Our customers build small mills, printers and dispensing machines that turn lead screws and belts. They want an integrated closed-loop stepper servo motor: motor, position feedback and driver in one unit, in place of three boxes and their wiring.

1. Torque at standstill: 2 N m peak, 1.8 N m held for hours. Full steps of 1.8 degrees. Top speed 3000 rpm; most work is done below 1000 rpm.
2. NEMA 23 mounting: pilot 38.1 mm by 1.6 mm, four 5 mm holes on a 47.14 mm square. Customers insert socket head screws, up to M5, from the motor's side.
3. Shaft 8 mm, reaching 21 mm beyond the mounting face, for 8 H7 couplings with a set screw.
4. Shaft load: 75 N across it, 20 mm from the face, and 15 N along it, either way.
5. Behind the face: within 57 mm square and 115 mm long, plugs not counted. Mass at most 1.3 kg.
6. Supply 24 to 36 V DC, 3 A at most. Isolated pulse, direction and enable inputs for 5 to 24 V, and an isolated alarm. All wiring must unplug.
7. It must correct its own position and raise the alarm when it cannot.
8. An installer sets direction and pulses per turn, and sees the status, with the unit closed.
9. The electronics can be replaced without opening the motor.
10. Dry indoor use, air up to 40 °C, IP20.
11. 30,000 a year, at a factory cost of 38 US dollars or less.

We are a mid-sized motor maker with machining, grinding, presses, winding and electronics assembly. Outside suppliers offer castings of every kind, forgings, extrusions, sheet metal, sintered parts, mouldings, fasteners, magnets, bearings and circuit boards.

**Design reasoning**

**1. What the shaft and the copper must carry**

The bearings sit 6.5 and 69.5 mm behind the face, 63 mm apart. With 75 N at 20 mm in front, the front one carries 75 × 89.5 / 63 = 107 N and the rear one 32 N. The torque of 2 N m and hours of holding in 40 °C air set the magnets, copper and insulation.

**2. Electronics behind, and no housing round the stack**

A driver on the motor's side would break the 57 mm square, so it goes behind. A tube round the stator also loses. With 2 mm walls it leaves a 52.4 mm stack and 1 mm of yoke behind the slots, where the bare 56.4 mm stack has 3 mm. The stack is therefore the housing, clamped between two end bells.

Lengths are 11 mm front bell, 54 mm stack, 11 mm rear bell, 3.5 mm spacer and 23 mm cover: 102.5 mm. The corners behind the flange are cut back to 19 mm from the centre lines. That is 4.57 mm from each mounting hole's axis, and an M5 socket head needs 4.36 mm.

**3. Two magnets and four rotor segments**

Fifty rotor teeth and two phases give 7.2 / 4 = 1.8 degrees. An axially magnetised disc feeds a toothed segment on each side. One disc between two 23 mm segments would spread its flux over twice the tooth area and give about half the torque. I use two 33 × 1.5 mm NdFeB discs and four 11.5 mm segments.

Neighbouring polarities must stand half a tooth apart. A quarter turn is 12.5 teeth, so one die serves all four segments, which helps the cost.

**4. A winding for 36 V**

Each of eight poles has 18 turns of 0.72 mm wire; four coils in series make a phase. Ten metres of 0.407 mm² wire have 0.0172 × 10 / 0.407 = 0.42 ohm. At 4.2 A in both phases the loss is 15 W with the copper cold.

At 6 A the mean torque is 2 N m, or 0.33 N m/A, so back voltage reaches 36 V at 108 rad/s, or 1030 rpm. Twice the turns of thinner wire would halve the current but bring that speed down to 515 rpm, inside the working range.

**5. Holding a 0.08 mm air gap**

The honed bore is 35 mm and the ground rotor 34.84 mm. Tie screws cannot centre the bells: a 2.7 mm shank in a 3.4 mm hole may shift 0.35 mm. Each bell instead has a 34.99 mm spigot that enters the bore, turned in one chucking with its bearing pocket.

Four M3 × 67 screws clamp the stack at about 1.5 kN each. Friction then holds 4 × 1500 × 0.15 × 0.03 = 27 N m.

**6. Shaft and bearings**

Two 608 bearings have a dynamic rating of about 3.3 kN, thirty times the front load. The shaft's weakest loaded section is the 7.6 mm grinding relief behind the front bearing: 1840 N mm / 43 mm³ = 43 MPa in bending. With torsion and a notch factor of 3 that is 3 × 59 = 177 MPa, under the steel's endurance of some 240 MPa. Between the bearings the 9 mm core bows about 0.01 mm. The gap allows it: the smallest spigot leaves 0.067 mm, and pocket position, bearing fit and play, run-out and bow take 0.010 + 0.015 + 0.007 + 0.010 + 0.010 = 0.052 mm. The shaft is stainless 303, because magnetic steel would short the axial magnets.

The rear bearing seats on a shoulder, which takes a push and fixes the encoder distance. A wave washer at the front preloads both with 45 N. Its rate is 45 / 0.9 = 50 N/mm, so the stack's ±0.25 mm changes that to 32 to 58 N. Shaft shoulders and bearing widths can leave 45 − (0.25 + 0.15 + 0.24) × 50 = 13 N, so a 15 N pull may lift the rear bearing off until a shim, not yet in the model, sets the washer's gap; a harder pull stops on the front hub after 0.7 mm.

**7. Sixteen wire ends**

Joining eight coils by hand costs labour. Each coil starts and ends on a pin in the rear slot insulator, and a ring-shaped board soldered on those sixteen pins makes the two phases. Four AWG 20 leads run from it through the rear bell and spacer to a keyed plug on the driver board, with slack to draw the plug. No cable crosses the moving shaft.

**8. Reading the shaft from the driver board**

An optical encoder module needs some 15 mm more length, which passes 115 mm, and a second board. I glue a 6 mm magnet into the shaft's end and put a magnetic sensor chip on the driver board's underside. The board is 3.3 mm from the magnet, which leaves about 1.5 mm to the chip.

A moulded spacer centres the board: a collar in the rear bell and two dowels add up to 0.11 mm of nominal play off the axis; the magnet's recess adds 0.05 mm. The spacer has its own two screws, so it stays put when the cover comes off.

**9. Driver heat and access**

A plastic cover would trap the heat of eight MOSFETs, two shunts and the gate driver. The aluminium cover reaches down to them through a soft pad squeezed from 2 to about 1.6 mm. Over some 175 mm² of component tops that is 0.0016 / (3 × 0.000175) = 3 K/W.

Bays in the cover expose a three-pole power header, an eight-pole signal header and a five-way switch; a light pipe shows the status. Two cover screws share tapped holes with tie screws, entering from opposite ends with 1.2 mm between their tips.

**10. Making it at 30,000 a year**

- Bells and cover: die-cast A380. Milling from bar would cost too much time and metal. Casting asks for draft; the bells' fits and the mounting face are turned, and holes are drilled.
- Stator and rotor sheets: 0.5 mm electrical steel from progressive dies, locked by half-sheared pegs.
- Slot insulators and bearing spacers: moulded PA6-GF30. Spacer: moulded PBT-GF30, as the rear bell may reach 95 °C.
- Shaft: turned, knurled, milled and ground.
- Tie screws: cold headed, threads rolled.
- Rotor separator: stamped aluminium. Thermal pad and label: die-cut.
- Boards: FR4, the driver board with four layers.
- Bought: enamelled wire, bearings, wave washer, magnets, pins, connectors, switch, electronics, light pipe and standard screws.

**11. Order of assembly**

1. Stack the stator, hone its bore, push in both insulators and the pins, wind, solder the ring board, varnish.
2. Press and bond each rotor half on the shaft up to its collar; grind the rotor on its own journals; add bearing spacers and bearings.
3. Pass the plug through the rear bell and seat the stator.
4. Insert the rotor unmagnetised, so that it is not pulled against the bore. Fit the front bell with its washer, line it up with the stack in a fixture, and tighten the tie screws.
5. Magnetise the rotor; glue in the encoder magnet.
6. Fit spacer, driver board and plug; calibrate the encoder; fit the cover and label.

For service, remove four cover screws, the plug and four board screws. A new board needs a new encoder calibration.

**12. Check against the brief**

1. Torque: to be tested. I estimate 2.1 N m at 4.2 A in both phases. At 6 A it is 2.0 N m in the mean but 1.8 at the weakest angle, so the driver's peak is set to 6 × 2 / 1.8 = 6.7 A. Its shunts of 33 milliohm then take 6.7² × 0.033 = 1.5 W, where 50 milliohm would take 6.7² × 0.05 = 2.2 W against their 2 W. Saturation, which may still keep the weakest angle under 2 N m, and shunt heat are to be tested. Step: met, 1.8 degrees. 3000 rpm: to be tested, with a light load only, as back voltage passes the supply near 1030 rpm at 36 V and 690 rpm at 24 V, which is inside the working range. Above that the driver must weaken the field, and the torque left has to be worked out.
2. Mounting: met but for the play of M5 screws, provided that the fixture lines up front bell and stack, as M5 heads clear the stack by only 0.21 mm. A 5.0 mm hole leaves an M5 screw of 4.98 mm almost no play, so M4 is easier where tapped holes are off position; for M5 the buyer must be asked to allow 5.2 mm holes.
3. Shaft: met, 21 mm long and ground to 7.987 to 7.995 mm to enter 8 H7, with a flat for the set screw.
4. Shaft loads: met across the shaft, 177 MPa against 240 MPa, and for the push, on the shoulder. The pull stays open until the shim keeps the preload over 15 N.
5. Size: met, 56.6 mm over the label and 103.1 mm over the light pipe. Mass: met by estimate, 1.15 kg.
6. Supply and signals: connections met; current and isolation to be tested. 2 N m at 515 rpm takes 2 × 54 + 15 = 123 W, or 3.4 A at 36 V and 5.1 A at 24 V, so the controller caps the draw at 3 A, at a loss of torque: 1000 rpm leaves at most 108 / 105 = 1.0 N m at 36 V and 0.7 N m at 24 V, which the buyer has yet to judge.
7. Position correction and alarm: to be tested.
8. Settings with the unit closed: met, by the switch in its bay. Status: open until the lamp under the light pipe is placed.
9. Electronics replaced with the motor closed: met.
10. IP20: to be tested. Heat: missed, as nothing yet guards the winding, and the temperatures are to be tested. Unmounted, the winding may rise 80 to 90 K and bring the insulators to 120 to 130 °C, against their limit of 130 °C. A 95 °C rear bell burns a hand, so the label beside it carries the hot-surface sign, and the manual asks for a guard where hands can reach it. A temperature sensor must raise the alarm and then cut the current before the insulators reach their limit. Its place at the winding, the way of its two leads, two more poles in the motor plug and the temperatures at which it acts have to be worked out. 1.8 N m for hours then needs a metal mounting plate, still to be sized in a heat trial.
11. Cost: not costed; the sum against 38 dollars is due before release. Castings, one die for all rotor segments, the ring board and the sensor on the driver board serve it.

Still open: there is no brake, so only detent torque holds without power. The buyer must say which axes can fall. An axis whose load can fall needs a spring-applied brake on its screw or pulley, sized for that load and closed by the alarm as well as by loss of power. There is no brake resistor either. Above 40 V the firmware shorts the windings, with a 58 V suppressor behind it; at 3000 rpm the rotor can generate 105 V. Hung firmware would leave the suppressor to burn out, and protection against that is missed: a comparator must trigger the short on its own. How it turns on the four low MOSFETs past the gate driver, and keeps the upper four off, has to be worked out.

The model that follows has neither this comparator nor the winding's temperature sensor; both must be added before release. The encoder chip, controller, converters, optocouplers, lamp and suppressor aren't drawn either, and need places on the driver board.

design.py (build123d, millimetres) builds the pieces and their assembly, and ends with product, the parts list, where each made piece names the folder of its shop programs. Its other words: bodies: what moves as one, the first standing still; joins: how the copies of a body hold; joints: a tree, each at 0 in the pose drawn; flexible: thin and springy; cables: drawn only; order: each copy with the way it comes from, and how far; show: about six seconds of the product at work; stands: false if it is held, hung or bolted down; mounted: what a wall, door or bench holds; in_place: wound, tied or threaded where it sits; yearly: how many are made in a year; spec: the ratings, loads, sizes and flows of such a product; drives: what moves each axis; tools: tool points with their payload; tolerances: datums, sizes and fits that matter, by piece. Part 1 of 2:

FILE: design.py
"""ESS57: a 2 N m hybrid stepper of the 57 mm frame with its encoder and closed-loop driver on its back."""
from math import atan2, copysign, cos, degrees, radians, sin, sqrt, tan

from build123d import *


# Frame. Every piece but the label has its z along the shaft.
FRAME = 56.4  # NEMA 23 square
SHELF, RELIEF_R, EDGE_R = 19, 4.5, 1.5  # corner reliefs that pass the head of an ISO 4762 M5 mounting bolt
FLANGE_T, FLANGE_R, EAR_ROUND = 5, 2, 0.6
FACE_CHAMFER = 0.4  # round the flange, its pockets and the pilot
MOUNT_PITCH, MOUNT_D, MOUNT_SINK = 47.14, 5, 5.8  # NEMA 23 holes
PILOT_D, PILOT_H = 38.1, 1.6  # NEMA 23 pilot
SHAFT_HOLE_D, SHAFT_HOLE_ROUND = 12, 0.5
SCREW_OUT, SCREW_SIDE = 25.4, 16  # tie and cover screws, from the axis
SCREW_D, SCREW_CLEAR, TAP_DRILL, THREAD_SINK = 3, 3.4, 2.5, 3.6
HEAD_D, HEAD_H, POINT_D, POINT_L = 5.6, 2.4, 2.3, 0.35  # M3 pan head, ISO 7045
RECESS_D, RECESS_W, RECESS_H = 3.1, 0.6, 1.5  # for a cross driver of size 1; its wings are straight
TIE_POCKET_D, TIE_POCKET_H = 6.6, 3
TIE_L, TIE_THREAD_L, TIE_WIRE_D = 67, 10, 2.7
OUTER_DRAFT, INNER_DRAFT = 1, 3
LEAD_IN, ROOT_R = 0.3, 0.6

# End bells, z = 0 on the stack
BELL_L = 11
BELL_ROOM, FRONT_ROOM_H, REAR_ROOM_H = 26.2, 6.5, 8  # eight-sided room for the end turns
HUB_D, SPIGOT_D, SPIGOT_H, SPIGOT_RELIEF = 35.7, 34.99, 1, 0.2
HUB_CORE_R, HUB_CORE_W, HUB_CORE_H, HUB_CORE_ARC, HUB_CORES = 14.3, 2.8, 5, 26, 6
BEARING_BORE, BEARING_D, BEARING_W, BEARING_RING_D = 8, 22, 7, 12.5  # 608
BEARING_Z = 1  # the inner face of each bearing
SHIELD_RELIEF_D, SHIELD_RELIEF_H = 18, 1  # inside the rear bell's shoulder, which takes a push on the shaft and sets the encoder's gap
WAVE_OD, WAVE_ID, WAVE_T, WAVE_GAP = BEARING_D, 17.2, 0.3, 4  # it clings in the front pocket; the gap in degrees
WAVE_FREE, WAVE_FITTED = 2.8, 1.9  # 45 N of preload, 32 to 58 N over the stack's tolerance
WAVE_PRESS = 0.15
LEAD_SLOT_R, LEAD_SLOT_W, LEAD_SLOT_ARC = 22.4, 7.8, (234, 253)  # passes the motor plug on its leads
CLOCK_AT, CLOCK_D = (0, 22), 3  # the spacer's second peg
SPACER_SCREWS, SPACER_SCREW_L, SPACER_TAP = [(0, y * HUB_CORE_R) for y in (1, -1)], 6, 5  # between the hub's cores

# Laminations
SHEET, STATOR_SHEETS = 0.5, 108
STACK_L = SHEET * STATOR_SHEETS
STACK_TOL = 0.25  # each way: the die gauges the strip and ends a stack at its length, with a sheet more or less
BODY_L = STACK_L + 2 * BELL_L
BORE_D, AIR_GAP, RUN_OUT = 35, 0.08, 0.01  # the gap lies between ground faces
POLES, POLE_W, YOKE, SHOE_BACK = 8, 6.5, 25.2, 19.4
SHOE_SLOPE, SLOT_MOUTH, SLOT_R = 23, 2.2, 0.5
POLE_TEETH, TOOTH_PITCH, STATOR_GAP_W, STATOR_GAP_H = 6, 7, 1.4, 0.8
ROTOR_D = BORE_D - 2 * AIR_GAP
ROTOR_TEETH, ROTOR_GAP_W, ROTOR_GAP_H, ROTOR_BORE = 50, 1.4, 0.8, 8.94
LOCK_D, LOCK_H = 2, 0.25  # half-sheared pegs that lock each sheet in the next
STATOR_LOCKS = [(x * 15.5, y * 24.5) for x in (1, -1) for y in (1, -1)]
ROTOR_LOCKS = [(x * 8, y * 8) for x in (1, -1) for y in (1, -1)]
INDEX_HOLES, INDEX_D = [(x * 11, 0) for x in (1, -1)], 2.5  # for the two pins of the ram that presses a segment on
SEGMENT_SHEETS = 23
DISC_D, MAGNET_BORE, MAGNET_T = 33, 9.4, 1.5  # the bore clears the knurl
SEPARATOR_BORE, SEPARATOR_T = 10.2, 1  # on the shaft's collar
SEGMENT_L = SHEET * SEGMENT_SHEETS
HALF_L = 2 * SEGMENT_L + MAGNET_T  # from the collar, pressed and bonded; held to STACK_TOL by a sheet more or less in the outer segment
ROTOR_L = 2 * HALF_L + SEPARATOR_T
END_GAP = 0.7  # to the front hub, which stops a pull on the shaft long before the wave washer is flat

# Slot insulators and coils, z = 0 on the stack
LINER_PLAY, LINER_T, LINER_L, LINER_DRAFT = 0.05, 1.25, 22, 0.5  # between the two liners the wire stands clear of the iron
CROWN_H, CROWN_R, WALL_H, WALL_OUT = 1.2, 1.1, 5.5, 25.3
LIP_AT, LIP_T, LIP_W, LIP_H = 19.5, 1.0, 9.6, 5
WIRE_D, WIRE_PITCH, WIRE_PLAY = 0.72, 0.75, 0.02  # AWG 21; 0.42 ohm a phase
FIRST_LANE, LANES, TURNS = 23.45, 4, 18  # the outermost lane leads the wire to its pins, and four more hold the turns
CROSS_L = 2.5  # over this length of the slot the wire crosses to its next turn
BLOCK_FROM, BLOCK_W, BLOCK_H = 23.1, 6.8, 3.2  # on each pole, for two terminal pins
PIN_D, PIN_SEAT, PIN_PITCH, PIN_FOOT, PIN_L, WRAP_SIDES = 0.8, 0.79, 3.8, 1, 6.2, 5
KNURL_D, KNURL_FROM, KNURL_L = 0.88, 0.4, 1.6  # four ribs on a pin's foot, which cut into its seat without spreading it
WRAP = (PIN_D + WIRE_D) / 2 + WIRE_PLAY
PIN_AT = FIRST_LANE + WRAP
RING_T, RING_OUT, RING_BORE, PIN_HOLE = 1.0, 25.5, 37.4, 1.1  # stator board
LEAD_D, LEAD_HOLE, LEAD_BOW, LEAD_BEND = 1.4, 1.2, -16.3, 4.5  # AWG 20 in PTFE
LEAD_PADS = {"A1": (23.4, 252), "A2": (23.4, 243), "B1": (20.3, 243), "B2": (20.3, 252)}  # radius and angle; the clipped ends stand between two coils

# Shaft, z = 0 at the flange
SHAFT_D, SHAFT_OUT, SHAFT_CHAMFER = 8, 21, 0.3
END_D, END_FROM = 7.99, -2  # the output end is ground under the journals, so that the bearing and an 8 H7 hub slide over it
SHAFT_IN = 79.5
FLAT_L, FLAT_ACROSS, FLAT_TURN = 15, 7.5, -45  # the flat for a coupling's set screw
CORE_D, SLEEVE_D, SLEEVE_BORE, SLEEVE_L = 9, 11.5, 8.15, 2.2
RELIEF_D, RELIEF_W = 7.6, 0.9  # the grinding wheel's run-out at both shoulders
CORE_FRONT = -BELL_L + BEARING_Z - SLEEVE_L
CORE_REAR = -BODY_L - CORE_FRONT
STOP_D, STOP_Z = 10, -BELL_L - SPIGOT_H - END_GAP - ROTOR_L / 2  # the collar on which both halves of the rotor stop
SENSE_D, SENSE_T, SENSE_SEAT_D, SENSE_SEAT_H = 6, 2.5, 6.1, 2.3  # encoder magnet

# Yellow spacer, z = 0 on the rear bell; x and y as seen from behind
SPACER_H = 3.5
SPACER_FLOOR, SPACER_WALL = 1.8, 2
WINDOW_X, WINDOW_W, WINDOW_H = -8.7, 9, 5.7  # service window in the labelled side
TAB_W, TAB_H, TAB_R = 8.4, 2.4, 0.8
GUIDE_L, GUIDE_T, GUIDE_H, GUIDE_PLAY = 7, 1.2, 1.5, 0.25
COLLAR_BORE, COLLAR_H, PEG_PLAY = 9, 1.5, 0.12
LEAD_WINDOW_AT, LEAD_WINDOW = (-9.3, -20), (13.6, 10.6, 3.9)  # passes the motor plug
BOARD_Z, POST_D, POST_HOLE, REST_D, BOARD_SCREW_L = 7, 4.4, 1.75, 2.8, 8
POSTS = [(11.6, 19.3), (-11.6, 19.3), (19.8, -12.6), (-15.2, -9.4)]
RESTS = [(22.3, 9.6), (0, -8)]  # against the push of the power plug and of the thermal pad
DOWELS, DOWEL_D, DOWEL_H = [(-17, 16.5), (15.5, -17.5)], 1.5, 2.2  # on two more rests; they centre the encoder chip

# Driver board, z = 0 on the side toward the motor
BOARD_T, BOARD_HALF, BOARD_HOLE, BOSS_NOTCH_R = 1.6, 26, 2.5, 3.7
DOWEL_HOLE, DOWEL_SLOT = 1.6, 2.4  # a hole for the first dowel, and a slot that points at it for the second
TONGUE_W, TONGUE_Y = 7.4, 27.6
LEAD_NOTCH = (-9.2, -17.2)  # the corner that the phase leads pass
POWER_AT, POWER_POLES, POWER_PITCH, POWER_PIN = (21.3, 0), 3, 5.08, 1.4
SIGNAL_AT, SIGNAL_POLES, SIGNAL_PITCH, SIGNAL_PIN = (-21.55, 2.1), 8, 3.5, 1.2
MOTOR_AT, MOTOR_PITCH, MOTOR_PIN, MOTOR_PEG = (8.5, -21), 3, 1.02, (-4.32, 3)  # Micro-Fit 3.0
MOTOR_ROWS, MOTOR_MOUTH, PLUG_END = (2.2, 5.2), -8.92, -16.6
SWITCH_AT, SWITCH_WAYS, SWITCH_PITCH = (0, 20), 5, 2.54
FET_COLUMNS, FET_ROWS, FET_SIZE, FET_H = (-7.5, -2.5, 2.5, 7.5), (-5.4, -9.4), 3.3, 0.9
SHUNTS, SHUNT_SIZE, SHUNT_H = [(x, -13.4) for x in (-8.3, 7.7)], (6.3, 3.2), 0.7  # 2512
GATE_DRIVER_AT, GATE_DRIVER_SIZE, GATE_DRIVER_H = (0, 6), 7, 1  # TQFP-48
LAMP_AT, PIPE_D, PIPE_L = (-12.8, 14.2), 3, 16
PAD_BAR, PAD_STEM = (22.4, -15.2, -3.6), (9, 10.5)  # a T over bridges, shunts and gate driver: widths, and the y of their ends
PAD_R, PAD_T, PAD_SQUEEZE = 2.5, 2, 0.4

# Cover, z = 0 on the spacer
COVER_H, COVER_SLOPE, COVER_BLEND = 23, 8, 5
LEDGE_Z, LEDGE_R = 13.7, 3.2  # pockets for the screws' heads
COVER_WALL, BAY_WALL, COVER_DRAFT, BOSS_R, COVER_SCREW_L = 1.6, 1.4, 2, 2.8, 22
# Bays: turn about the axis, inner edge, middle, width, sill, foot of the walls
POWER_BAY = (0, 17, 0, 19.6, 7.5, 16.3)
SWITCH_BAY = (90, 14.6, 0, 15.6, 11.2, 11.2)
SIGNAL_BAY = (180, 18, -1.9, 29.6, 7.5, 16.3)
BAYS = (POWER_BAY, SWITCH_BAY, SIGNAL_BAY)
BOARD_IN_COVER = BOARD_Z + BOARD_T - SPACER_H
SINK_Z = BOARD_IN_COVER + FET_H + PAD_T - PAD_SQUEEZE  # face of the heat pedestal
SINK_WALL = 1.8

LABEL_SIZE, LABEL_R, LABEL_T = (33, 50), 2, 0.15

TIE_SCREWS = [(x * SCREW_OUT, y * SCREW_SIDE) for x in (1, -1) for y in (1, -1)]
COVER_SCREWS = [(SCREW_OUT, SCREW_SIDE), (-SCREW_SIDE, SCREW_OUT), (-SCREW_OUT, -SCREW_SIDE), (SCREW_SIDE, -SCREW_OUT)]
REAR_THREADS = sorted({*TIE_SCREWS, *COVER_SCREWS})
MOUNT_HOLES = [(x * MOUNT_PITCH / 2, y * MOUNT_PITCH / 2) for x in (1, -1) for y in (1, -1)]
POLE_ANGLE = 360 / POLES
ON_FLOOR = (Align.CENTER, Align.CENTER, Align.MIN)


def level(z):
    return Plane.XY.offset(z)


def polar(r, angle):
    return r * cos(radians(angle)), r * sin(radians(angle))


def turned(point, angle):
    x, y = point
    return polar(sqrt(x * x + y * y), degrees(atan2(y, x)) + angle)


def corner_relief(inset=0):
    """What one corner lacks of the full square."""
    with BuildSketch() as relief:
        with Locations((SHELF - inset, SHELF - inset)):
            RectangleRounded(FRAME / 2, FRAME / 2, RELIEF_R + inset, align=Align.MIN)
    return relief.sketch


def frame_outline(inset=0, edge_r=EDGE_R):
    """The body's section: a square with four relieved corners."""
    with BuildSketch() as outline:
        Rectangle(FRAME - 2 * inset, FRAME - 2 * inset)
        with PolarLocations(0, 4):
            add(corner_relief(inset), mode=Mode.SUBTRACT)
        fillet([v for v in outline.vertices() if max(abs(v.X), abs(v.Y)) > FRAME / 2 - inset - 0.01], edge_r)
    return outline.sketch


def octagon(apothem, corner_r):
    with BuildSketch() as outline:
        RegularPolygon(apothem, POLES, major_radius=False, rotation=POLE_ANGLE / 2)
        fillet(outline.vertices(), corner_r)
    return outline.sketch


def drafted(sketch, z0, z1, angle, end_r=0):
    """The sketch at z0, drawn to z1, narrowing by the draft angle and rounded at its end."""
    with BuildPart() as prism:
        with BuildSketch(level(z0) if z1 > z0 else Plane((0, 0, z0), (1, 0, 0), (0, 0, -1))):
            add(sketch if z1 > z0 else sketch.mirror(Plane.XZ))
        extrude(amount=abs(z1 - z0), taper=angle)
        if end_r:
            fillet([edge for edge in prism.edges() if abs(edge.center().Z - z1) < 0.001], end_r)
    return prism.part


def shape_at(kind, places, *sizes):
    """A sketch of one simple shape at each of the places."""
    with BuildSketch() as shapes:
        with Locations(*places):
            kind(*sizes)
    return shapes.sketch


def revolved(profile):
    """A turned body from its half section, as (radius, z) corners."""
    with BuildPart() as body:
        with BuildSketch(Plane.XZ):
            Polygon(*profile, align=None)
        revolve(axis=Axis.Z)
    return body.part


# ---------------------------------------------------------------- end bells

def bell_room(height):
    """The room for the end turns, less the hub that stands in it."""
    with BuildPart() as room:
        add(drafted(octagon(BELL_ROOM, 2), 0, height, INNER_DRAFT))
        Cone(HUB_D / 2, HUB_D / 2 + height * tan(radians(INNER_DRAFT)), height, align=ON_FLOOR, mode=Mode.SUBTRACT)
        fillet(room.faces().sort_by(Axis.Z)[-1].edges(), 0.8)
    return room.part


def hub_cores(top):
    with BuildSketch() as slots:
        for k in range(HUB_CORES):
            with BuildLine(mode=Mode.PRIVATE) as middle:
                CenterArc((0, 0), HUB_CORE_R, k * 360 / HUB_CORES - HUB_CORE_ARC / 2, HUB_CORE_ARC)
            SlotArc(middle.edges()[0], HUB_CORE_W)
    return drafted(slots.sketch, top, HUB_CORE_H, INNER_DRAFT, ROOT_R)


def spigot():
    """Enters the stator's bore, and is turned in one chucking with the bearing pocket."""
    r = SPIGOT_D / 2
    return revolved([(0, -SPIGOT_H), (r - LEAD_IN, -SPIGOT_H), (r, LEAD_IN - SPIGOT_H), (r, SPIGOT_RELIEF), (0, SPIGOT_RELIEF)])


def bearing_pocket(floor):
    r = BEARING_D / 2
    return revolved([(0, -SPIGOT_H), (r + LEAD_IN, -SPIGOT_H), (r, LEAD_IN - SPIGOT_H), (r, floor), (0, floor)])


def front_bell_body():
    """As it leaves the die, without machining stock."""
    face = BELL_L + PILOT_H
    with BuildPart() as bell:
        add(drafted(shape_at(RectangleRounded, [(0, 0)], FRAME, FRAME, FLANGE_R), BELL_L, BELL_L - FLANGE_T, OUTER_DRAFT, EAR_ROUND))
        add(drafted(frame_outline(), BELL_L, 0, OUTER_DRAFT))
        r = PILOT_D / 2
        add(revolved([(0, BELL_L), (r, BELL_L), (r, face - FACE_CHAMFER), (r - FACE_CHAMFER, face), (0, face)]))
        add(bell_room(FRONT_ROOM_H), mode=Mode.SUBTRACT)
        add(shaft_hole(), mode=Mode.SUBTRACT)
        add(tie_pockets(BELL_L), mode=Mode.SUBTRACT)
    return bell.part


def tie_pockets(top):
    """The pockets for the tie screws' heads, open to the two sides and bevelled at their mouths."""
    middles = [(x * (1 + 2 / SCREW_OUT), y) for x, y in TIE_SCREWS]
    plan, neck = shape_at(SlotCenterToCenter, middles, 4, TIE_POCKET_D), BELL_L - FACE_CHAMFER
    with BuildPart() as pockets:
        add(drafted(plan, neck, BELL_L - TIE_POCKET_H, INNER_DRAFT, ROOT_R / 2))
        add(drafted(plan, neck, top, -45))
    return pockets.part


def shaft_hole():
    """With its rounded mouth in the pilot's face."""
    r, face, foot = SHAFT_HOLE_D / 2, BELL_L + PILOT_H, BEARING_Z + BEARING_W
    narrow = r - (face - foot) * tan(radians(2 * INNER_DRAFT))
    with BuildPart() as hole:
        with BuildSketch(Plane.XZ):
            add(rounded_polygon([(0, foot, 0), (narrow, foot, 0), (r, face, SHAFT_HOLE_ROUND), (r + 1, face, 0), (r + 1, face + 1, 0), (0, face + 1, 0)]))
        revolve(axis=Axis.Z)
    return hole.part


def face_chamfer():
    """What the bevel takes off the flange's rim."""
    size = FRAME - 2 * FACE_CHAMFER
    with BuildPart() as rim:
        with Locations((0, 0, BELL_L)):
            Box(FRAME + 1, FRAME + 1, 2 * FACE_CHAMFER, align=(Align.CENTER, Align.CENTER, Align.MAX))
        add(drafted(shape_at(RectangleRounded, [(0, 0)], size, size, FLANGE_R - FACE_CHAMFER), BELL_L, BELL_L - 2 * FACE_CHAMFER, -45), mode=Mode.SUBTRACT)
    return rim.part


def turn_hub(body, floor):
    """The features that both bells get on the side of the stack."""
    with BuildPart() as bell:
        add(body)
        Cylinder(HUB_D / 2 + 1, SPIGOT_RELIEF, align=ON_FLOOR, mode=Mode.SUBTRACT)
        add(spigot())
        add(hub_cores(-SPIGOT_H), mode=Mode.SUBTRACT)
        add(bearing_pocket(floor), mode=Mode.SUBTRACT)
    return bell.part


def make_front_bell():
    with BuildPart() as bell:
        add(turn_hub(front_bell_body(), BEARING_Z + BEARING_W + WAVE_FITTED))
        add(face_chamfer(), mode=Mode.SUBTRACT)
        with Locations(level(BELL_L)):
            with Locations(*TIE_SCREWS):
                Hole(SCREW_CLEAR / 2)
            with Locations(*MOUNT_HOLES):
                CounterSinkHole(MOUNT_D / 2, MOUNT_SINK / 2, FLANGE_T, 90)
    return bell.part


def lead_way():
    with BuildSketch() as slot:
        with BuildLine(mode=Mode.PRIVATE) as middle:
            CenterArc((0, 0), LEAD_SLOT_R, LEAD_SLOT_ARC[0], LEAD_SLOT_ARC[1] - LEAD_SLOT_ARC[0])
        SlotArc(middle.edges()[0], LEAD_SLOT_W)
    return drafted(slot.sketch, REAR_ROOM_H - 1, BELL_L, 2)


def rear_bell_body():
    """As it leaves the die, without machining stock."""
    with BuildPart() as bell:
        add(drafted(frame_outline(), 0, BELL_L, OUTER_DRAFT))
        add(bell_room(REAR_ROOM_H), mode=Mode.SUBTRACT)
        add(lead_way(), mode=Mode.SUBTRACT)
        add(drafted(shape_at(Circle, [(0, 0)], SHIELD_RELIEF_D / 2), 0, BEARING_Z + BEARING_W + SHIELD_RELIEF_H, INNER_DRAFT, ROOT_R), mode=Mode.SUBTRACT)
    return bell.part


def make_rear_bell():
    with BuildPart() as bell:
        add(turn_hub(rear_bell_body(), BEARING_Z + BEARING_W))
        with Locations(Plane.YX), Locations(*[(y, x) for x, y in TIE_SCREWS]):
            CounterSinkHole(SCREW_D / 2, THREAD_SINK / 2, BELL_L, 90)
        with Locations(level(BELL_L)):
            CounterSinkHole(SHAFT_HOLE_D / 2, SHAFT_HOLE_D / 2 + LEAD_IN, BELL_L, 90)
            with Locations(*COVER_SCREWS):
                CounterSinkHole(SCREW_D / 2, THREAD_SINK / 2, BELL_L, 90)
            with Locations(*SPACER_SCREWS):
                CounterSinkHole(SCREW_D / 2, THREAD_SINK / 2, SPACER_TAP, 90)
                Hole(TAP_DRILL / 2, SPACER_TAP + 1)
            with Locations(CLOCK_AT):
                Hole(CLOCK_D / 2)
    return bell.part


# ---------------------------------------------------------------- stator

def winding_slot(inset=0):
    """The slot between the poles at 0 and 45 degrees, open to the bore, as corners (x, y, radius)."""
    half, slope = POLE_ANGLE / 2, radians(SHOE_SLOPE)
    flank, back, r = POLE_W / 2 + inset, YOKE - inset, max(SLOT_R - inset, 0.25)
    shoe = lambda y: SHOE_BACK + inset / cos(slope) - (y - POLE_W / 2) * tan(slope)
    # The shoe's back ends at the side of the mouth, which runs parallel to the slot's middle.
    tip = (shoe(0) * sin(radians(half)) - SLOT_MOUTH / 2) / (cos(radians(half)) + tan(slope) * sin(radians(half)))
    side = [(*turned((BORE_D / 2 - 1.5, -SLOT_MOUTH / 2), half), 0), (shoe(tip), tip, 0.25), (shoe(flank), flank, r), (back, flank, r)]
    other = [(*turned((x, -y), POLE_ANGLE), r) for x, y, r in reversed(side)]
    return side + [(back, back * tan(radians(half)), 1.5 - inset)] + other


def rounded_polygon(corners):
    with BuildSketch() as outline:
        Polygon(*[(x, y) for x, y, _ in corners], align=None)
        for x, y, r in corners:
            if r:
                fillet(outline.vertices().sort_by_distance((x, y, 0))[0], r)
    return outline.sketch


def stator_gaps():
    """The gaps between the teeth of all poles, as the two ends of a round-ended slot."""
    angles = [p * POLE_ANGLE + (k - (POLE_TEETH - 2) / 2) * TOOTH_PITCH for p in range(POLES) for k in range(POLE_TEETH - 1)]
    root = BORE_D / 2 + STATOR_GAP_H - STATOR_GAP_W / 2
    return [(polar(BORE_D / 2 - 0.3, a), polar(root, a)) for a in angles]


def rotor_gaps():
    angles = [(k + 0.5) * 360 / ROTOR_TEETH for k in range(ROTOR_TEETH)]
    root = ROTOR_D / 2 - ROTOR_GAP_H + ROTOR_GAP_W / 2
    return [(polar(root, a), polar(ROTOR_D / 2 + 0.3, a)) for a in angles]


def slots(ends, width):
    with BuildSketch() as gaps:
        with Locations(*[Location(((a[0] + b[0]) / 2, (a[1] + b[1]) / 2), degrees(atan2(b[1] - a[1], b[0] - a[0]))) for a, b in ends]):
            SlotCenterToCenter((Vector(ends[0][1]) - Vector(ends[0][0])).length, width)
    return gaps.sketch


def lamination(section, locks, last):
    """One sheet. The last of a stack has holes for the pegs of the sheet below, and so a flat face."""
    with BuildPart() as sheet:
        extrude(section, SHEET)
        with BuildSketch():
            add(shape_at(Circle, locks, LOCK_D / 2))
        extrude(amount=SHEET if last else LOCK_H, mode=Mode.SUBTRACT)
        if not last:
            with BuildSketch(level(SHEET)):
                add(shape_at(Circle, locks, LOCK_D / 2))
            extrude(amount=LOCK_H)
    return sheet.part


def stator_section():
    with BuildSketch() as section:
        add(frame_outline())
        Circle(BORE_D / 2, mode=Mode.SUBTRACT)
        with PolarLocations(0, POLES):
            add(rounded_polygon(winding_slot()), mode=Mode.SUBTRACT)
        add(slots(stator_gaps(), STATOR_GAP_W), mode=Mode.SUBTRACT)
        with Locations(*TIE_SCREWS):
            Circle(SCREW_CLEAR / 2, mode=Mode.SUBTRACT)
    return section.sketch


def make_stator_lamination():
    return lamination(stator_section(), STATOR_LOCKS, last=False)


def make_stator_end_lamination():
    return lamination(stator_section(), STATOR_LOCKS, last=True)


def terminal_pins(pole):
    """Where the start and the finish of a coil are wrapped and stand in the stator board."""
    return [turned((PIN_AT, side * PIN_PITCH / 2), pole * POLE_ANGLE) for side in (-1, 1)]


PINS = [pin for pole in range(POLES) for pin in terminal_pins(pole)]


def make_slot_insulator():
    inner = LINER_PLAY + LINER_T
    with BuildPart() as insulator:
        with BuildSketch(mode=Mode.PRIVATE) as liner:
            add(rounded_polygon(winding_slot(LINER_PLAY)))
            add(rounded_polygon(winding_slot(inner)), mode=Mode.SUBTRACT)
            with Locations(Rot(0, 0, POLE_ANGLE / 2)):
                Rectangle(2 * (SHOE_BACK + 2), SLOT_MOUTH + 1, mode=Mode.SUBTRACT)
        with BuildPart(mode=Mode.PRIVATE) as pole:
            add(drafted(liner.sketch, 0, -LINER_L, LINER_DRAFT))
            # The crown over the pole's end, round which the wire bends
            with BuildSketch(Plane.YZ.offset(LIP_AT)) as crown:
                Rectangle(POLE_W + 2 * inner, CROWN_H, align=(Align.CENTER, Align.MIN))
                fillet(crown.vertices().group_by(Axis.Y)[-1], CROWN_R)
            extrude(amount=YOKE - LINER_T / 2 - LIP_AT)
            add(drafted(shape_at(RectangleRounded, [(LIP_AT, 0)], LIP_T, LIP_W, 0.3), 0, LIP_H, 1))
            # The block for the terminal pins
            depth = WALL_OUT - 0.3 - BLOCK_FROM
            add(drafted(shape_at(RectangleRounded, [(BLOCK_FROM + depth / 2, 0)], depth, BLOCK_W, 0.3), 0, BLOCK_H, 1))
        add(drafted(octagon(WALL_OUT, 1.5), 0, WALL_H, 1))
        add(drafted(octagon(YOKE - inner, 0.45), 0, WALL_H, -1), mode=Mode.SUBTRACT)
        with PolarLocations(0, POLES):
            add(pole.part)
            add(drafted(shape_at(Rectangle, [(PIN_AT, 0)], 3, BLOCK_W), BLOCK_H, WALL_H, -2), mode=Mode.SUBTRACT)
        with BuildSketch(level(PIN_FOOT)):
            add(shape_at(Circle, PINS, PIN_SEAT / 2))
        extrude(amount=BLOCK_H, mode=Mode.SUBTRACT)
    return insulator.part


def make_terminal_pin():
    with BuildPart() as pin:
        Cylinder(PIN_D / 2, PIN_L, align=ON_FLOOR)
        chamfer(pin.edges().filter_by(GeomType.CIRCLE), 0.25)
        with BuildSketch(level(KNURL_FROM)):
            RegularPolygon(KNURL_D / 2, 4)
        extrude(amount=KNURL_L)
    return pin.part


def coil_turns():
    """The place of each turn, as (layer, lane). The last layer keeps to the slot's wide end, which leaves the needle its way."""
    lanes = range(1, LANES + 1)
    return [(k // LANES, lanes[::(-1) ** (k // LANES)][k % LANES]) for k in range(TURNS)]


def coil_path():
    """The wire's corners (point, bend radius) from pin to pin. x runs outward along the pole; z = 0 is the stack's rear face."""
    lift, places = WIRE_D / 2 + WIRE_PLAY, [(0, 0), *coil_turns()]
    lead_z = BLOCK_H + lift

    def point(layer, lane, side, z):
        return Vector(FIRST_LANE - lane * WIRE_PITCH, side * (POLE_W / 2 + LINER_PLAY + LINER_T + lift + layer * WIRE_PITCH), z)

    def turn(k):
        """Along the pole, crossing over a little nearer the rear than the turn before, and round the front and the rear crown."""
        layer, lane = places[k + 1]
        cross, over = (k - TURNS) * CROSS_L, lift + layer * WIRE_PITCH
        rear, front = CROWN_H + over, -STACK_L - CROWN_H - over
        return [(point(*places[k], -1, cross), 1), (point(layer, lane, -1, cross - CROSS_L), 1),
                *[(point(layer, lane, side, z), CROWN_R + over) for side, z in ((-1, front), (1, front), (1, rear), (-1, rear))]]

    def wrap(side):
        """Round a pin, rising, from the first lane to the wire's end."""
        square = [(-1, -1), (1, -1), (1, 1), (-1, 1)]
        return [(Vector(PIN_AT + square[k % 4][0] * WRAP, side * (PIN_PITCH / 2 + square[k % 4][1] * WRAP), lead_z + k * WIRE_PITCH / 3), 0.7)
                for k in range(WRAP_SIDES + 1)]

    turns = [corner for k in range(TURNS) for corner in turn(k)][:-2]  # the last one leaves for its pin before the rear crown
    layer, lane = places[-1]
    leads = [(point(*at, lead_z), 0.7) for at in ((0, 0, -1), (layer, lane, 1), (layer, 0, 1))]
    return [*reversed(wrap(-1)), leads[0], *turns, *leads[1:], *wrap(1)]


def make_coil():
    path = coil_path()
    with BuildPart() as coil:
        with BuildLine() as wire:
            at = path[0][0]
            for (before, _), (corner, r), (after, _) in zip(path, path[1:], path[2:]):
                heading = (corner - before).normalized()
                Line(at, corner - heading * r)
                at = corner + (after - corner).normalized() * r
                TangentArc(corner - heading * r, at, tangent=heading)
            Line(at, path[-1][0])
        with BuildSketch(Plane(path[0][0], z_dir=path[1][0] - path[0][0])):
            Circle(WIRE_D / 2)
        sweep(path=wire.wire())
    return coil.part


def stator_board_outline():
    with BuildSketch() as outline:
        add(octagon(RING_OUT, 2))
        Circle(RING_BORE / 2, mode=Mode.SUBTRACT)
    return outline.sketch


def make_stator_board():
    with BuildPart() as board:
        extrude(stator_board_outline(), RING_T)
        with Locations(*PINS):
            Hole(PIN_HOLE / 2)
        with Locations(*[polar(*pad) for pad in LEAD_PADS.values()]):
            Hole(LEAD_HOLE / 2)
    return board.part


# ---------------------------------------------------------------- rotor

def rotor_section():
    with BuildSketch() as section:
        Circle(ROTOR_D / 2)
        Circle(ROTOR_BORE / 2, mode=Mode.SUBTRACT)
        add(slots(rotor_gaps(), ROTOR_GAP_W), mode=Mode.SUBTRACT)
        add(shape_at(Circle, INDEX_HOLES, INDEX_D / 2), mode=Mode.SUBTRACT)
    return section.sketch


def make_rotor_lamination():
    return lamination(rotor_section(), ROTOR_LOCKS, last=False)


def make_rotor_end_lamination():
    """Its teeth are bevelled, to lead the rotor into the bore."""
    r = ROTOR_D / 2
    with BuildPart() as sheet:
        add(lamination(rotor_section(), ROTOR_LOCKS, last=True))
        add(revolved([(r - LEAD_IN, SHEET), (r + SHEET - LEAD_IN, 0), (r + SHEET - LEAD_IN, SHEET)]), mode=Mode.SUBTRACT)
    return sheet.part


def ring(outside, bore, height):
    with BuildPart() as part:
        Cylinder(outside / 2, height, align=ON_FLOOR)
        Hole(bore / 2)
    return part.part


def make_rotor_magnet():
    return ring(DISC_D, MAGNET_BORE, MAGNET_T)


def make_rotor_separator():
    return ring(DISC_D, SEPARATOR_BORE, SEPARATOR_T)


def make_bearing_spacer():
    return ring(SLEEVE_D, SLEEVE_BORE, SLEEVE_L)


def make_shaft():
    r, end, core, c = SHAFT_D / 2, END_D / 2, CORE_D / 2, SHAFT_CHAMFER
    with BuildPart() as shaft:
        add(revolved([(0, SHAFT_OUT), (r - c, SHAFT_OUT), (end, SHAFT_OUT - c), (end, END_FROM), (r, END_FROM - LEAD_IN),
                      (r, CORE_FRONT), (core - 0.1, CORE_FRONT), (core, CORE_FRONT - LEAD_IN),
                      (core, CORE_REAR + LEAD_IN), (core - 0.1, CORE_REAR), (r, CORE_REAR), (r, LEAD_IN - SHAFT_IN), (r - LEAD_IN, -SHAFT_IN), (0, -SHAFT_IN)]))
        with Locations((0, 0, STOP_Z)):
            Cylinder(STOP_D / 2, SEPARATOR_T)
        with Locations((0, 0, CORE_FRONT), (0, 0, CORE_REAR - RELIEF_W)):
            add(ring(CORE_D, RELIEF_D, RELIEF_W), mode=Mode.SUBTRACT)
        with Locations((0, 0, -SHAFT_IN)):
            Cylinder(SENSE_SEAT_D / 2, SENSE_SEAT_H, align=ON_FLOOR, mode=Mode.SUBTRACT)
        with Locations((FLAT_ACROSS - r, 0, SHAFT_OUT)):
            Box(r, SHAFT_D, FLAT_L, align=(Align.MIN, Align.CENTER, Align.MAX), mode=Mode.SUBTRACT)
    return shaft.part


def make_bearing_inner_ring():
    bore, land, recess, w = BEARING_BORE / 2, BEARING_RING_D / 2, BEARING_RING_D / 2 - 0.6, BEARING_W
    return revolved([(bore, 0), (recess, 0), (recess, 0.8), (land, 0.8), (land, w - 0.8), (recess, w - 0.8), (recess, w), (bore, w)])


def make_bearing_outer_ring():
    """With its balls and its two shields, which reach into the inner ring's recesses."""
    out, rim, land, lip, w = BEARING_D / 2, BEARING_D / 2 - 1.4, BEARING_RING_D / 2 + 0.05, BEARING_RING_D / 2 - 0.45, BEARING_W
    side = [(out, LEAD_IN), (out - LEAD_IN, 0), (rim, 0), (rim, 0.3), (lip, 0.3), (lip, 0.76), (land, 0.76)]
    return revolved(side + [(r, w - z) for r, z in reversed(side)])


def make_wave_washer():
    """Three waves in one open turn."""
    swing, steps = (WAVE_FITTED + 2 * WAVE_PRESS - WAVE_T) / 2, 6
    with BuildPart() as washer:
        for half in range(6):
            for k in range(steps + 1):
                phase = half + k / steps
                angle = (360 - WAVE_GAP) * phase / 6
                middle = (*polar((WAVE_OD + WAVE_ID) / 4, angle), WAVE_FITTED / 2 + swing * cos(radians(180 * phase)))
                with BuildSketch(Plane(middle, (*polar(1, angle), 0), (*polar(1, angle - 90), 0))):
                    Rectangle((WAVE_OD - WAVE_ID) / 2, WAVE_T)
            loft()
    return washer.part


def make_encoder_magnet():
    with BuildPart() as magnet:
        Cylinder(SENSE_D / 2, SENSE_T, align=ON_FLOOR)
        chamfer(magnet.edges().filter_by(GeomType.CIRCLE), 0.15)
    return magnet.part


# ---------------------------------------------------------------- spacer and cover

def board_post(diameter):
    """With its rounded root, on a foot that is sunk in the spacer's floor."""
    root, foot = diameter / 2 + 0.1, diameter / 2 + 0.2 + ROOT_R
    with BuildPart() as post:
        with BuildSketch(Plane.XZ):
            add(rounded_polygon([(0, 1, 0), (foot, 1, 0), (foot, SPACER_FLOOR, 0), (root, SPACER_FLOOR, ROOT_R), (diameter / 2, BOARD_Z, 0), (0, BOARD_Z, 0)]))
        revolve(axis=Axis.Z)
    return post.part


def pilot(diameter, height):
    """A moulded peg with a lead-in; a negative height points it down."""
    r = diameter / 2 - abs(height) * tan(radians(0.6))
    return revolved([(0, 0), (diameter / 2, 0), (r, height - copysign(LEAD_IN, height)), (r - LEAD_IN, height), (0, height)])


def make_spacer():
    inside = FRAME / 2 - COVER_WALL - GUIDE_PLAY
    with BuildPart() as spacer:
        add(drafted(frame_outline(), 0, SPACER_H, OUTER_DRAFT))
        with BuildSketch(mode=Mode.PRIVATE) as tray:
            add(frame_outline(SPACER_WALL, 0.8))
            with Locations(*COVER_SCREWS):
                Circle(BOSS_R + 0.3, mode=Mode.SUBTRACT)
            fillet([v for v in tray.vertices() if any(abs(v.distance_to((*at, 0)) - BOSS_R - 0.3) < 0.001 for at in COVER_SCREWS)], 0.8)
        add(drafted(tray.sketch, SPACER_H, SPACER_FLOOR, 2, ROOT_R), mode=Mode.SUBTRACT)
        # Four guides centre the cover.
        with PolarLocations(0, 4):
            add(drafted(shape_at(RectangleRounded, [(inside - GUIDE_T / 2 + 0.05, 0)], GUIDE_T, GUIDE_L, 0.4), SPACER_FLOOR, SPACER_H + GUIDE_H, 2))
        # The tab half closes the cover's service window.
        with BuildPart(mode=Mode.PRIVATE) as tab:
            top = FRAME / 2 - SPACER_H * tan(radians(OUTER_DRAFT))
            add(drafted(shape_at(Rectangle, [(WINDOW_X, top - COVER_WALL / 2)], TAB_W, COVER_WALL), SPACER_H, SPACER_H + TAB_H, OUTER_DRAFT))
            fillet(tab.faces().sort_by(Axis.Z)[-1].edges().filter_by(Axis.Y), TAB_R)
        add(tab.part)
        with Locations(*POSTS):
            add(board_post(POST_D))
        with Locations(*RESTS, *DOWELS):
            add(board_post(REST_D))
        with Locations(*[(x, y, BOARD_Z) for x, y in DOWELS]):
            add(pilot(DOWEL_D, DOWEL_H))
        add(drafted(shape_at(Circle, POSTS, POST_HOLE / 2), BOARD_Z, 0, 0.5), mode=Mode.SUBTRACT)
        # A collar and a peg locate it in the rear bell, and two screws keep it there when the cover is off.
        add(pilot(SHAFT_HOLE_D - PEG_PLAY, -COLLAR_H))
        with Locations(CLOCK_AT):
            add(pilot(CLOCK_D - PEG_PLAY, -COLLAR_H))
        add(drafted(shape_at(Circle, SPACER_SCREWS, SCREW_CLEAR / 2), 0, SPACER_H, -1), mode=Mode.SUBTRACT)
        add(drafted(shape_at(Circle, [(0, 0)], COLLAR_BORE / 2), 0, SPACER_H, -2), mode=Mode.SUBTRACT)
        add(drafted(shape_at(Circle, [(0, 0)], COLLAR_BORE / 2), 0, -COLLAR_H, -2), mode=Mode.SUBTRACT)
        add(drafted(shape_at(RectangleRounded, [LEAD_WINDOW_AT], *LEAD_WINDOW), 0, SPACER_H, -2), mode=Mode.SUBTRACT)
        add(drafted(shape_at(Circle, COVER_SCREWS, SCREW_CLEAR / 2), SPACER_H, 0, 1), mode=Mode.SUBTRACT)
    return spacer.part


def hood(wall, draft):
    """The cover's body, or with a wall the room in it: drafted sides, a slope all round and a flat back."""
    half, top, lean = FRAME / 2 - wall, COVER_H - wall, tan(radians(draft))
    slope = FRAME / 2 + COVER_H - COVER_SLOPE - wall * sqrt(2)  # x + z on the slope
    knee = (slope - half) / (1 - lean)
    with BuildPart() as body:
        with BuildSketch():
            Rectangle(2 * half, 2 * half)
        extrude(amount=knee, taper=draft)
        extrude(body.faces().sort_by(Axis.Z)[-1], top - knee, taper=45)
        fillet([edge for edge in body.edges().filter_by(Plane.XY) if edge.center().Z > 1], COVER_BLEND - wall)
        with PolarLocations(0, 4):
            add(drafted(corner_relief(wall), 0, COVER_H, -draft), mode=Mode.SUBTRACT)
    return body.part


def bay(sizes, wall=0):
    """The opening round a header or the switch, or with a wall the body of its sides."""
    turn, inner, middle, width, sill, foot = sizes
    with BuildSketch() as plan:
        with Locations(Rot(0, 0, turn) * Pos(inner - wall, middle)):
            RectangleRounded(FRAME / 2, width + 2 * wall, 0.8 + wall, align=(Align.MIN, Align.CENTER))
    return drafted(plan.sketch, foot if wall else sill, COVER_H + 1, -INNER_DRAFT)


def ledges(wall=0):
    """The four pockets for the cover screws' heads, or with a wall the bodies round them."""
    r = LEDGE_R + wall
    with BuildSketch() as plan:
        with PolarLocations(0, 4):
            with Locations((SCREW_OUT - r, SCREW_SIDE - r)):
                RectangleRounded(14, 14, r, align=Align.MIN)
        if not wall:  # the pocket beside the signal header opens into its bay
            with Locations((r - SCREW_OUT, -SCREW_SIDE)):
                Rectangle(14, 2 * r, align=(Align.MAX, Align.MIN))
    return drafted(plan.sketch, LEDGE_Z - wall, COVER_H + 1, -COVER_DRAFT)


def pad_corners(inset=0):
    """The T of the thermal pad, as corners (x, y, radius)."""
    (bar, foot, neck), (stem, top) = PAD_BAR, PAD_STEM
    right = [(bar / 2 - inset, foot + inset, PAD_R - inset), (bar / 2 - inset, neck - inset, PAD_R - inset),
             (stem / 2 - inset, neck - inset, PAD_R + inset), (stem / 2 - inset, top - inset, PAD_R - inset)]
    return right + [(-x, y, r) for x, y, r in reversed(right)]


def heat_pedestal(wall=0):
    """Reaches down to the thermal pad; with a wall, the well that hollows it from outside."""
    return drafted(rounded_polygon(pad_corners(wall)), SINK_Z + wall, COVER_H + 1, -COVER_DRAFT)


def cover_room():
    with BuildPart() as room:
        add(hood(COVER_WALL, COVER_DRAFT))
        add(drafted(shape_at(Circle, COVER_SCREWS, BOSS_R), 0, LEDGE_Z, -COVER_DRAFT), mode=Mode.SUBTRACT)
        add(ledges(COVER_WALL), mode=Mode.SUBTRACT)
        for sizes in BAYS:
            add(bay(sizes, BAY_WALL), mode=Mode.SUBTRACT)
        add(heat_pedestal(), mode=Mode.SUBTRACT)
        fillet(room.faces().sort_by(Axis.Z)[-1].inner_wires().edges(), ROOT_R)
    return room.part


def service_window():
    with BuildPart() as window:
        add(drafted(shape_at(Rectangle, [(WINDOW_X, FRAME / 2)], WINDOW_W + 0.5, 2 * COVER_WALL + 3), 0, WINDOW_H, INNER_DRAFT + 1))
        fillet(window.faces().sort_by(Axis.Z)[-1].edges().filter_by(Axis.Y), TAB_R)
    return window.part


def on_relief(edge):
    """Whether an edge of the hood lies on the rim of a corner relief."""
    x, y, z = map(abs, edge.center())
    return min(x, y) > SHELF - 1 and abs(x - y) > 0.01 and z > 1 and edge.length < COVER_H - COVER_BLEND


def cover_casting():
    with BuildPart() as cover:
        add(hood(0, OUTER_DRAFT))
        fillet([edge for edge in cover.edges() if on_relief(edge)], EDGE_R)
        add(cover_room(), mode=Mode.SUBTRACT)
        add(ledges(), mode=Mode.SUBTRACT)
        for sizes in BAYS:
            add(bay(sizes), mode=Mode.SUBTRACT)
        add(heat_pedestal(SINK_WALL), mode=Mode.SUBTRACT)
        add(service_window(), mode=Mode.SUBTRACT)
    return cover.part


def make_cover():
    with BuildPart() as cover:
        add(cover_casting())
        with Locations(*COVER_SCREWS):
            Hole(SCREW_CLEAR / 2)
        with Locations(LAMP_AT):
            Hole(PIPE_D / 2)
    return cover.part


def make_label():
    with BuildPart() as label:
        with BuildSketch():
            RectangleRounded(*LABEL_SIZE, LABEL_R)
        extrude(amount=LABEL_T)
    return label.part


# ---------------------------------------------------------------- electronics

def pin_row(poles, pitch):
    return [(k - (poles - 1) / 2) * pitch for k in range(poles)]


# The motor socket's pins: lead, place on the board, height of its row
MOTOR_PINS = [(lead, (MOTOR_AT[0] + row * MOTOR_PITCH, MOTOR_AT[1] + side * MOTOR_PITCH / 2), MOTOR_ROWS[row])
              for lead, row, side in (("A1", 0, -1), ("B2", 0, 1), ("A2", 1, -1), ("B1", 1, 1))]
FETS = [(x, y) for x in FET_COLUMNS for y in FET_ROWS]
SLOT_TURN = degrees(atan2(DOWELS[0][1] - DOWELS[1][1], DOWELS[0][0] - DOWELS[1][0]))


def driver_board_outline():
    with BuildSketch() as outline:
        add(frame_outline(FRAME / 2 - BOARD_HALF, 0.5))
        with Locations((WINDOW_X, TONGUE_Y)):
            RectangleRounded(TONGUE_W, 4, 0.5, align=(Align.CENTER, Align.MAX))
        with PolarLocations(0, 4):
            with Locations((SCREW_OUT - BOSS_NOTCH_R, SCREW_SIDE - BOSS_NOTCH_R)):
                RectangleRounded(14, 14, BOSS_NOTCH_R, align=Align.MIN, mode=Mode.SUBTRACT)
        with Locations(LEAD_NOTCH):
            RectangleRounded(20, 20, 1.5, align=Align.MAX, mode=Mode.SUBTRACT)
        fillet(outline.vertices().sort_by_distance((WINDOW_X + TONGUE_W / 2, BOARD_HALF, 0))[0], 0.8)
    return outline.sketch


def make_driver_board():
    with BuildPart() as board:
        extrude(driver_board_outline(), BOARD_T)
        with Locations(*POSTS):
            Hole(BOARD_HOLE / 2)
        with BuildSketch():
            add(shape_at(Circle, DOWELS[:1], DOWEL_HOLE / 2))
            add(shape_at(SlotOverall, DOWELS[1:], DOWEL_SLOT, DOWEL_HOLE, SLOT_TURN))
        extrude(amount=BOARD_T, mode=Mode.SUBTRACT)
        with Locations(*[(POWER_AT[0], POWER_AT[1] + y) for y in pin_row(POWER_POLES, POWER_PITCH)]):
            Hole(POWER_PIN / 2)
        with Locations(*[(SIGNAL_AT[0], SIGNAL_AT[1] + y) for y in pin_row(SIGNAL_POLES, SIGNAL_PITCH)]):
            Hole(SIGNAL_PIN / 2)
        with Locations(*[at for _, at, _ in MOTOR_PINS]):
            Hole(MOTOR_PIN / 2)
        with Locations((MOTOR_AT[0] + MOTOR_PEG[0], MOTOR_AT[1])):
            Hole(MOTOR_PEG[1] / 2)
    return board.part


def terminal_header(poles, pitch, length, latch_side, key_side, height, pin):
    """An upright header for a pluggable terminal. The plug is flush with the short side (+y), whose scallops key it;
    its screw clamps overhang the long side, where it latches."""
    end_wall, latch_wall, key_wall, floor = 0.8, 1.7, 0.65, 3
    with BuildPart() as header:
        with Locations((0, -latch_side)):
            Box(length, latch_side + key_side, height, align=(Align.CENTER, Align.MIN, Align.MIN))
        with BuildSketch(level(floor)):
            with Locations((0, latch_wall - latch_side)):
                Rectangle(length - 2 * end_wall, latch_side + key_side - latch_wall - key_wall - pitch / 5, align=(Align.CENTER, Align.MIN))
            with Locations(*[(x, key_side - key_wall - pitch * 0.4) for x in pin_row(poles, pitch)]):
                Circle(pitch * 0.4)
        extrude(amount=height, mode=Mode.SUBTRACT)
        with Locations(*[(x, -latch_side, height / 2 - 0.3) for x in pin_row(poles - 1, pitch)]):
            Box(pitch * 0.43, latch_wall, 1.2, mode=Mode.SUBTRACT)
        with Locations(*[(x, 0, -3.4) for x in pin_row(poles, pitch)]):
            Cylinder(pin / 2, height + 2, align=ON_FLOOR)
    return header.part


def make_power_header():
    """Takes the plug MSTB 2.5/3-ST-5.08."""
    return terminal_header(POWER_POLES, POWER_PITCH, 17.24, 4.8, 3.8, 12, POWER_PIN - 0.2)


def make_signal_header():
    """Takes the plug MC 1.5/8-ST-3.5."""
    return terminal_header(SIGNAL_POLES, SIGNAL_PITCH, 29.4, 4.25, 3, 9.2, SIGNAL_PIN - 0.2)


def make_motor_socket():
    """Micro-Fit 3.0, 2 x 2, lying; its mouth faces -x, and the origin lies between the first two pins."""
    width, height, back = 9.65, 7.4, 1
    with BuildPart() as socket:
        with Locations((MOTOR_MOUTH, 0)):
            Box(back - MOTOR_MOUTH, width, height, align=(Align.MIN, Align.CENTER, Align.MIN))
        with Locations((MOTOR_MOUTH, 0, height / 2)):
            Box(6.5, 6.1, 6.1, align=(Align.MIN, Align.CENTER, Align.CENTER), mode=Mode.SUBTRACT)
        with BuildSketch(Plane.XZ):
            Polygon((MOTOR_MOUTH + 0.5, height), (MOTOR_MOUTH + 3, height), (MOTOR_MOUTH + 3, height + 0.8), align=None)
        extrude(amount=0.8, both=True)
        with Locations((MOTOR_PEG[0], 0, -2.6)):
            Cylinder(MOTOR_PEG[1] / 2 - 0.1, 2.6, align=ON_FLOOR)
        for _, (x, y), row in MOTOR_PINS:
            with Locations((x - MOTOR_AT[0], y - MOTOR_AT[1], -3)):
                Box(0.64, 0.64, row + 3.3, align=ON_FLOOR)
            with Locations((0, y - MOTOR_AT[1], row)):
                Box(x - MOTOR_AT[0] + 0.3, 0.64, 0.6, align=(Align.MIN, Align.CENTER, Align.CENTER))
    return socket.part


def make_motor_plug():
    """The mate of the socket, about the same origin, with its latch."""
    middle, top = sum(MOTOR_ROWS) / 2, 7.4
    with BuildPart() as plug:
        with Locations((PLUG_END, 0, middle)):
            Box(MOTOR_MOUTH - PLUG_END, 6.85, 6.85, align=(Align.MIN, Align.CENTER, Align.CENTER))
            Box(14, 6, 6, align=(Align.MIN, Align.CENTER, Align.CENTER))
        with BuildSketch(Plane.XZ):
            root, hook = PLUG_END + 1.5, MOTOR_MOUTH + 3.05
            Polygon((root, middle), (root + 1.5, middle), (root + 1.5, top + 0.9), (hook, top + 0.9), (hook, top + 0.3),
                    (hook + 0.6, top + 0.3), (hook + 1.6, top + 1.7), (root, top + 1.7), align=None)
        extrude(amount=1.6, both=True)
        with BuildSketch(Plane.YZ.offset(PLUG_END)):
            with Locations((0, middle)), GridLocations(MOTOR_PITCH, MOTOR_PITCH, 2, 2):
                Rectangle(2.2, 2.2)
        extrude(amount=1.2, mode=Mode.SUBTRACT)
    return plug.part


def make_dip_switch():
    with BuildPart() as switch:
        Box(14.88, 9.78, 5.3, align=ON_FLOOR)
        with Locations(*[(x, 0, 4.8) for x in pin_row(SWITCH_WAYS, SWITCH_PITCH)]):
            Box(1.6, 4.2, 1, align=ON_FLOOR, mode=Mode.SUBTRACT)
            with Locations((0, -1.1)):
                Box(1.4, 1.6, 1.6, align=ON_FLOOR)
        with Locations(*[(x, 0) for x in pin_row(SWITCH_WAYS, SWITCH_PITCH)]):
            Box(0.6, 10.8, 0.25, align=ON_FLOOR)
    return switch.part


def make_mosfet():
    with BuildPart() as fet:
        Box(FET_SIZE, FET_SIZE, FET_H, align=ON_FLOOR)
    return fet.part


def make_shunt():
    with BuildPart() as shunt:
        Box(*SHUNT_SIZE, SHUNT_H, align=ON_FLOOR)
    return shunt.part

def make_gate_driver():
    with BuildPart() as chip:
        Box(GATE_DRIVER_SIZE, GATE_DRIVER_SIZE, GATE_DRIVER_H, align=ON_FLOOR)
        with PolarLocations(0, 2, angular_range=180):
            Box(GATE_DRIVER_SIZE + 2, GATE_DRIVER_SIZE - 1.3, 0.3, align=ON_FLOOR)
    return chip.part


def make_thermal_pad():
    with BuildPart() as pad:
        extrude(rounded_polygon(pad_corners()), PAD_T)
    return pad.part


def make_light_pipe():
    r = PIPE_D / 2
    return revolved([(0, -PIPE_L), (r - 0.3, -PIPE_L), (r - 0.1, 0.3 - PIPE_L), (r - 0.1, -3),
                     (r + 0.02, -2), (r + 0.02, 0), (r + 0.4, 0), (r + 0.4, 0.3), (r, 0.6), (0, 0.6)])


# ---------------------------------------------------------------- screws

def screw_section(shank, head_d, head_h):
    """Half of a pan-head screw; shank is its outline from the tip up to the head, as (radius, z) corners."""
    shoulder, top = (head_d / 2, head_h * 0.45), (head_d * 0.28, head_h)
    with BuildSketch() as section:
        with BuildLine():
            Polyline(top, (0, head_h), (0, shank[0][1]), *shank, (head_d / 2, 0), shoulder)
            TangentArc(shoulder, top, tangent=(-0.2, 1))
        make_face()
    return section.sketch


def pan_head_screw(d, length, head_d, head_h, point_d, point_l):
    """With a cross recess; the shank points to -z."""
    with BuildPart() as screw:
        with BuildSketch(Plane.XZ):
            add(screw_section([(point_d / 2, -length), (d / 2, point_l - length), (d / 2, 0)], head_d, head_h))
        revolve(axis=Axis.Z)
        for plane in (Plane.XZ, Plane.YZ):
            with BuildSketch(plane):
                Polygon((-d / 2, head_h), (-d / 6, head_h * 0.3), (d / 6, head_h * 0.3), (d / 2, head_h), align=None)
            extrude(amount=d / 9, both=True, mode=Mode.SUBTRACT)
    return screw.part


def cross_recess():
    """The corners of the tie screw's recess."""
    arm, half = RECESS_D / 2, RECESS_W / 2
    return [turned(corner, 90 * k) for k in range(4) for corner in ((arm, -half), (arm, half), (2 * half, half), (half, 2 * half))]


def make_tie_screw():
    r, wire, run_out = SCREW_D / 2, TIE_WIRE_D / 2, TIE_THREAD_L - TIE_L
    with BuildPart() as screw:
        with BuildSketch(Plane.XZ):
            add(screw_section([(POINT_D / 2, -TIE_L), (r, POINT_L - TIE_L), (r, run_out), (wire, run_out), (wire, -0.2), (wire + 0.2, 0)], HEAD_D, HEAD_H))
        revolve(axis=Axis.Z)
        with BuildSketch(level(HEAD_H)):
            Polygon(*cross_recess(), align=None)
        extrude(amount=-RECESS_H, mode=Mode.SUBTRACT)
    return screw.part


def make_cover_screw():
    return pan_head_screw(SCREW_D, COVER_SCREW_L, HEAD_D, HEAD_H, POINT_D, POINT_L)


def make_spacer_screw():
    return pan_head_screw(SCREW_D, SPACER_SCREW_L, HEAD_D, HEAD_H, POINT_D, POINT_L)


def make_board_screw():
    return pan_head_screw(2.2, BOARD_SCREW_L, 4.2, 1.8, 0.4, 1.75)


# ---------------------------------------------------------------- where the pieces stand

AXIS_H = FRAME / 2
MOTOR = Location(Plane((0, 0, AXIS_H), (0, 1, 0), (1, 0, 0)))  # on the flange, z along the shaft
FRONT = MOTOR * Pos(0, 0, -BELL_L)  # on the stack's front face
REAR = MOTOR * Pos(0, 0, -BELL_L - STACK_L) * Rot(0, 180, 0)  # on its rear face, z to the back
SPACER = REAR * Pos(0, 0, BELL_L)
COVER = SPACER * Pos(0, 0, SPACER_H)
BOARD = SPACER * Pos(0, 0, BOARD_Z)
ON_BOARD = BOARD * Pos(0, 0, BOARD_T)
HALVES = [MOTOR * Pos(0, 0, STOP_Z) * Rot(turn, 0, 0) * Pos(0, 0, SEPARATOR_T / 2) for turn in (180, 0)]  # on the collar's rear and front face

# North, south | south, north: a quarter turn, twelve and a half teeth, sets the outer two segments half a tooth off the inner two.
SEGMENTS = [half * Pos(0, 0, outer * (SEGMENT_L + MAGNET_T)) * Rot(0, 0, outer * 90) for half in HALVES for outer in (0, 1)]

if __name__ == "__main__":
    stator_lamination, rotor_lamination, rotor_end_lamination = make_stator_lamination(), make_rotor_lamination(), make_rotor_end_lamination()
    slot_insulator, coil, rotor_magnet, bearing_spacer = make_slot_insulator(), make_coil(), make_rotor_magnet(), make_bearing_spacer()
    inner_ring, outer_ring, mosfet = make_bearing_inner_ring(), make_bearing_outer_ring(), make_mosfet()
    tie_screw, cover_screw, board_screw, spacer_screw = make_tie_screw(), make_cover_screw(), make_board_screw(), make_spacer_screw()
    terminal_pin, shunt = make_terminal_pin(), make_shunt()
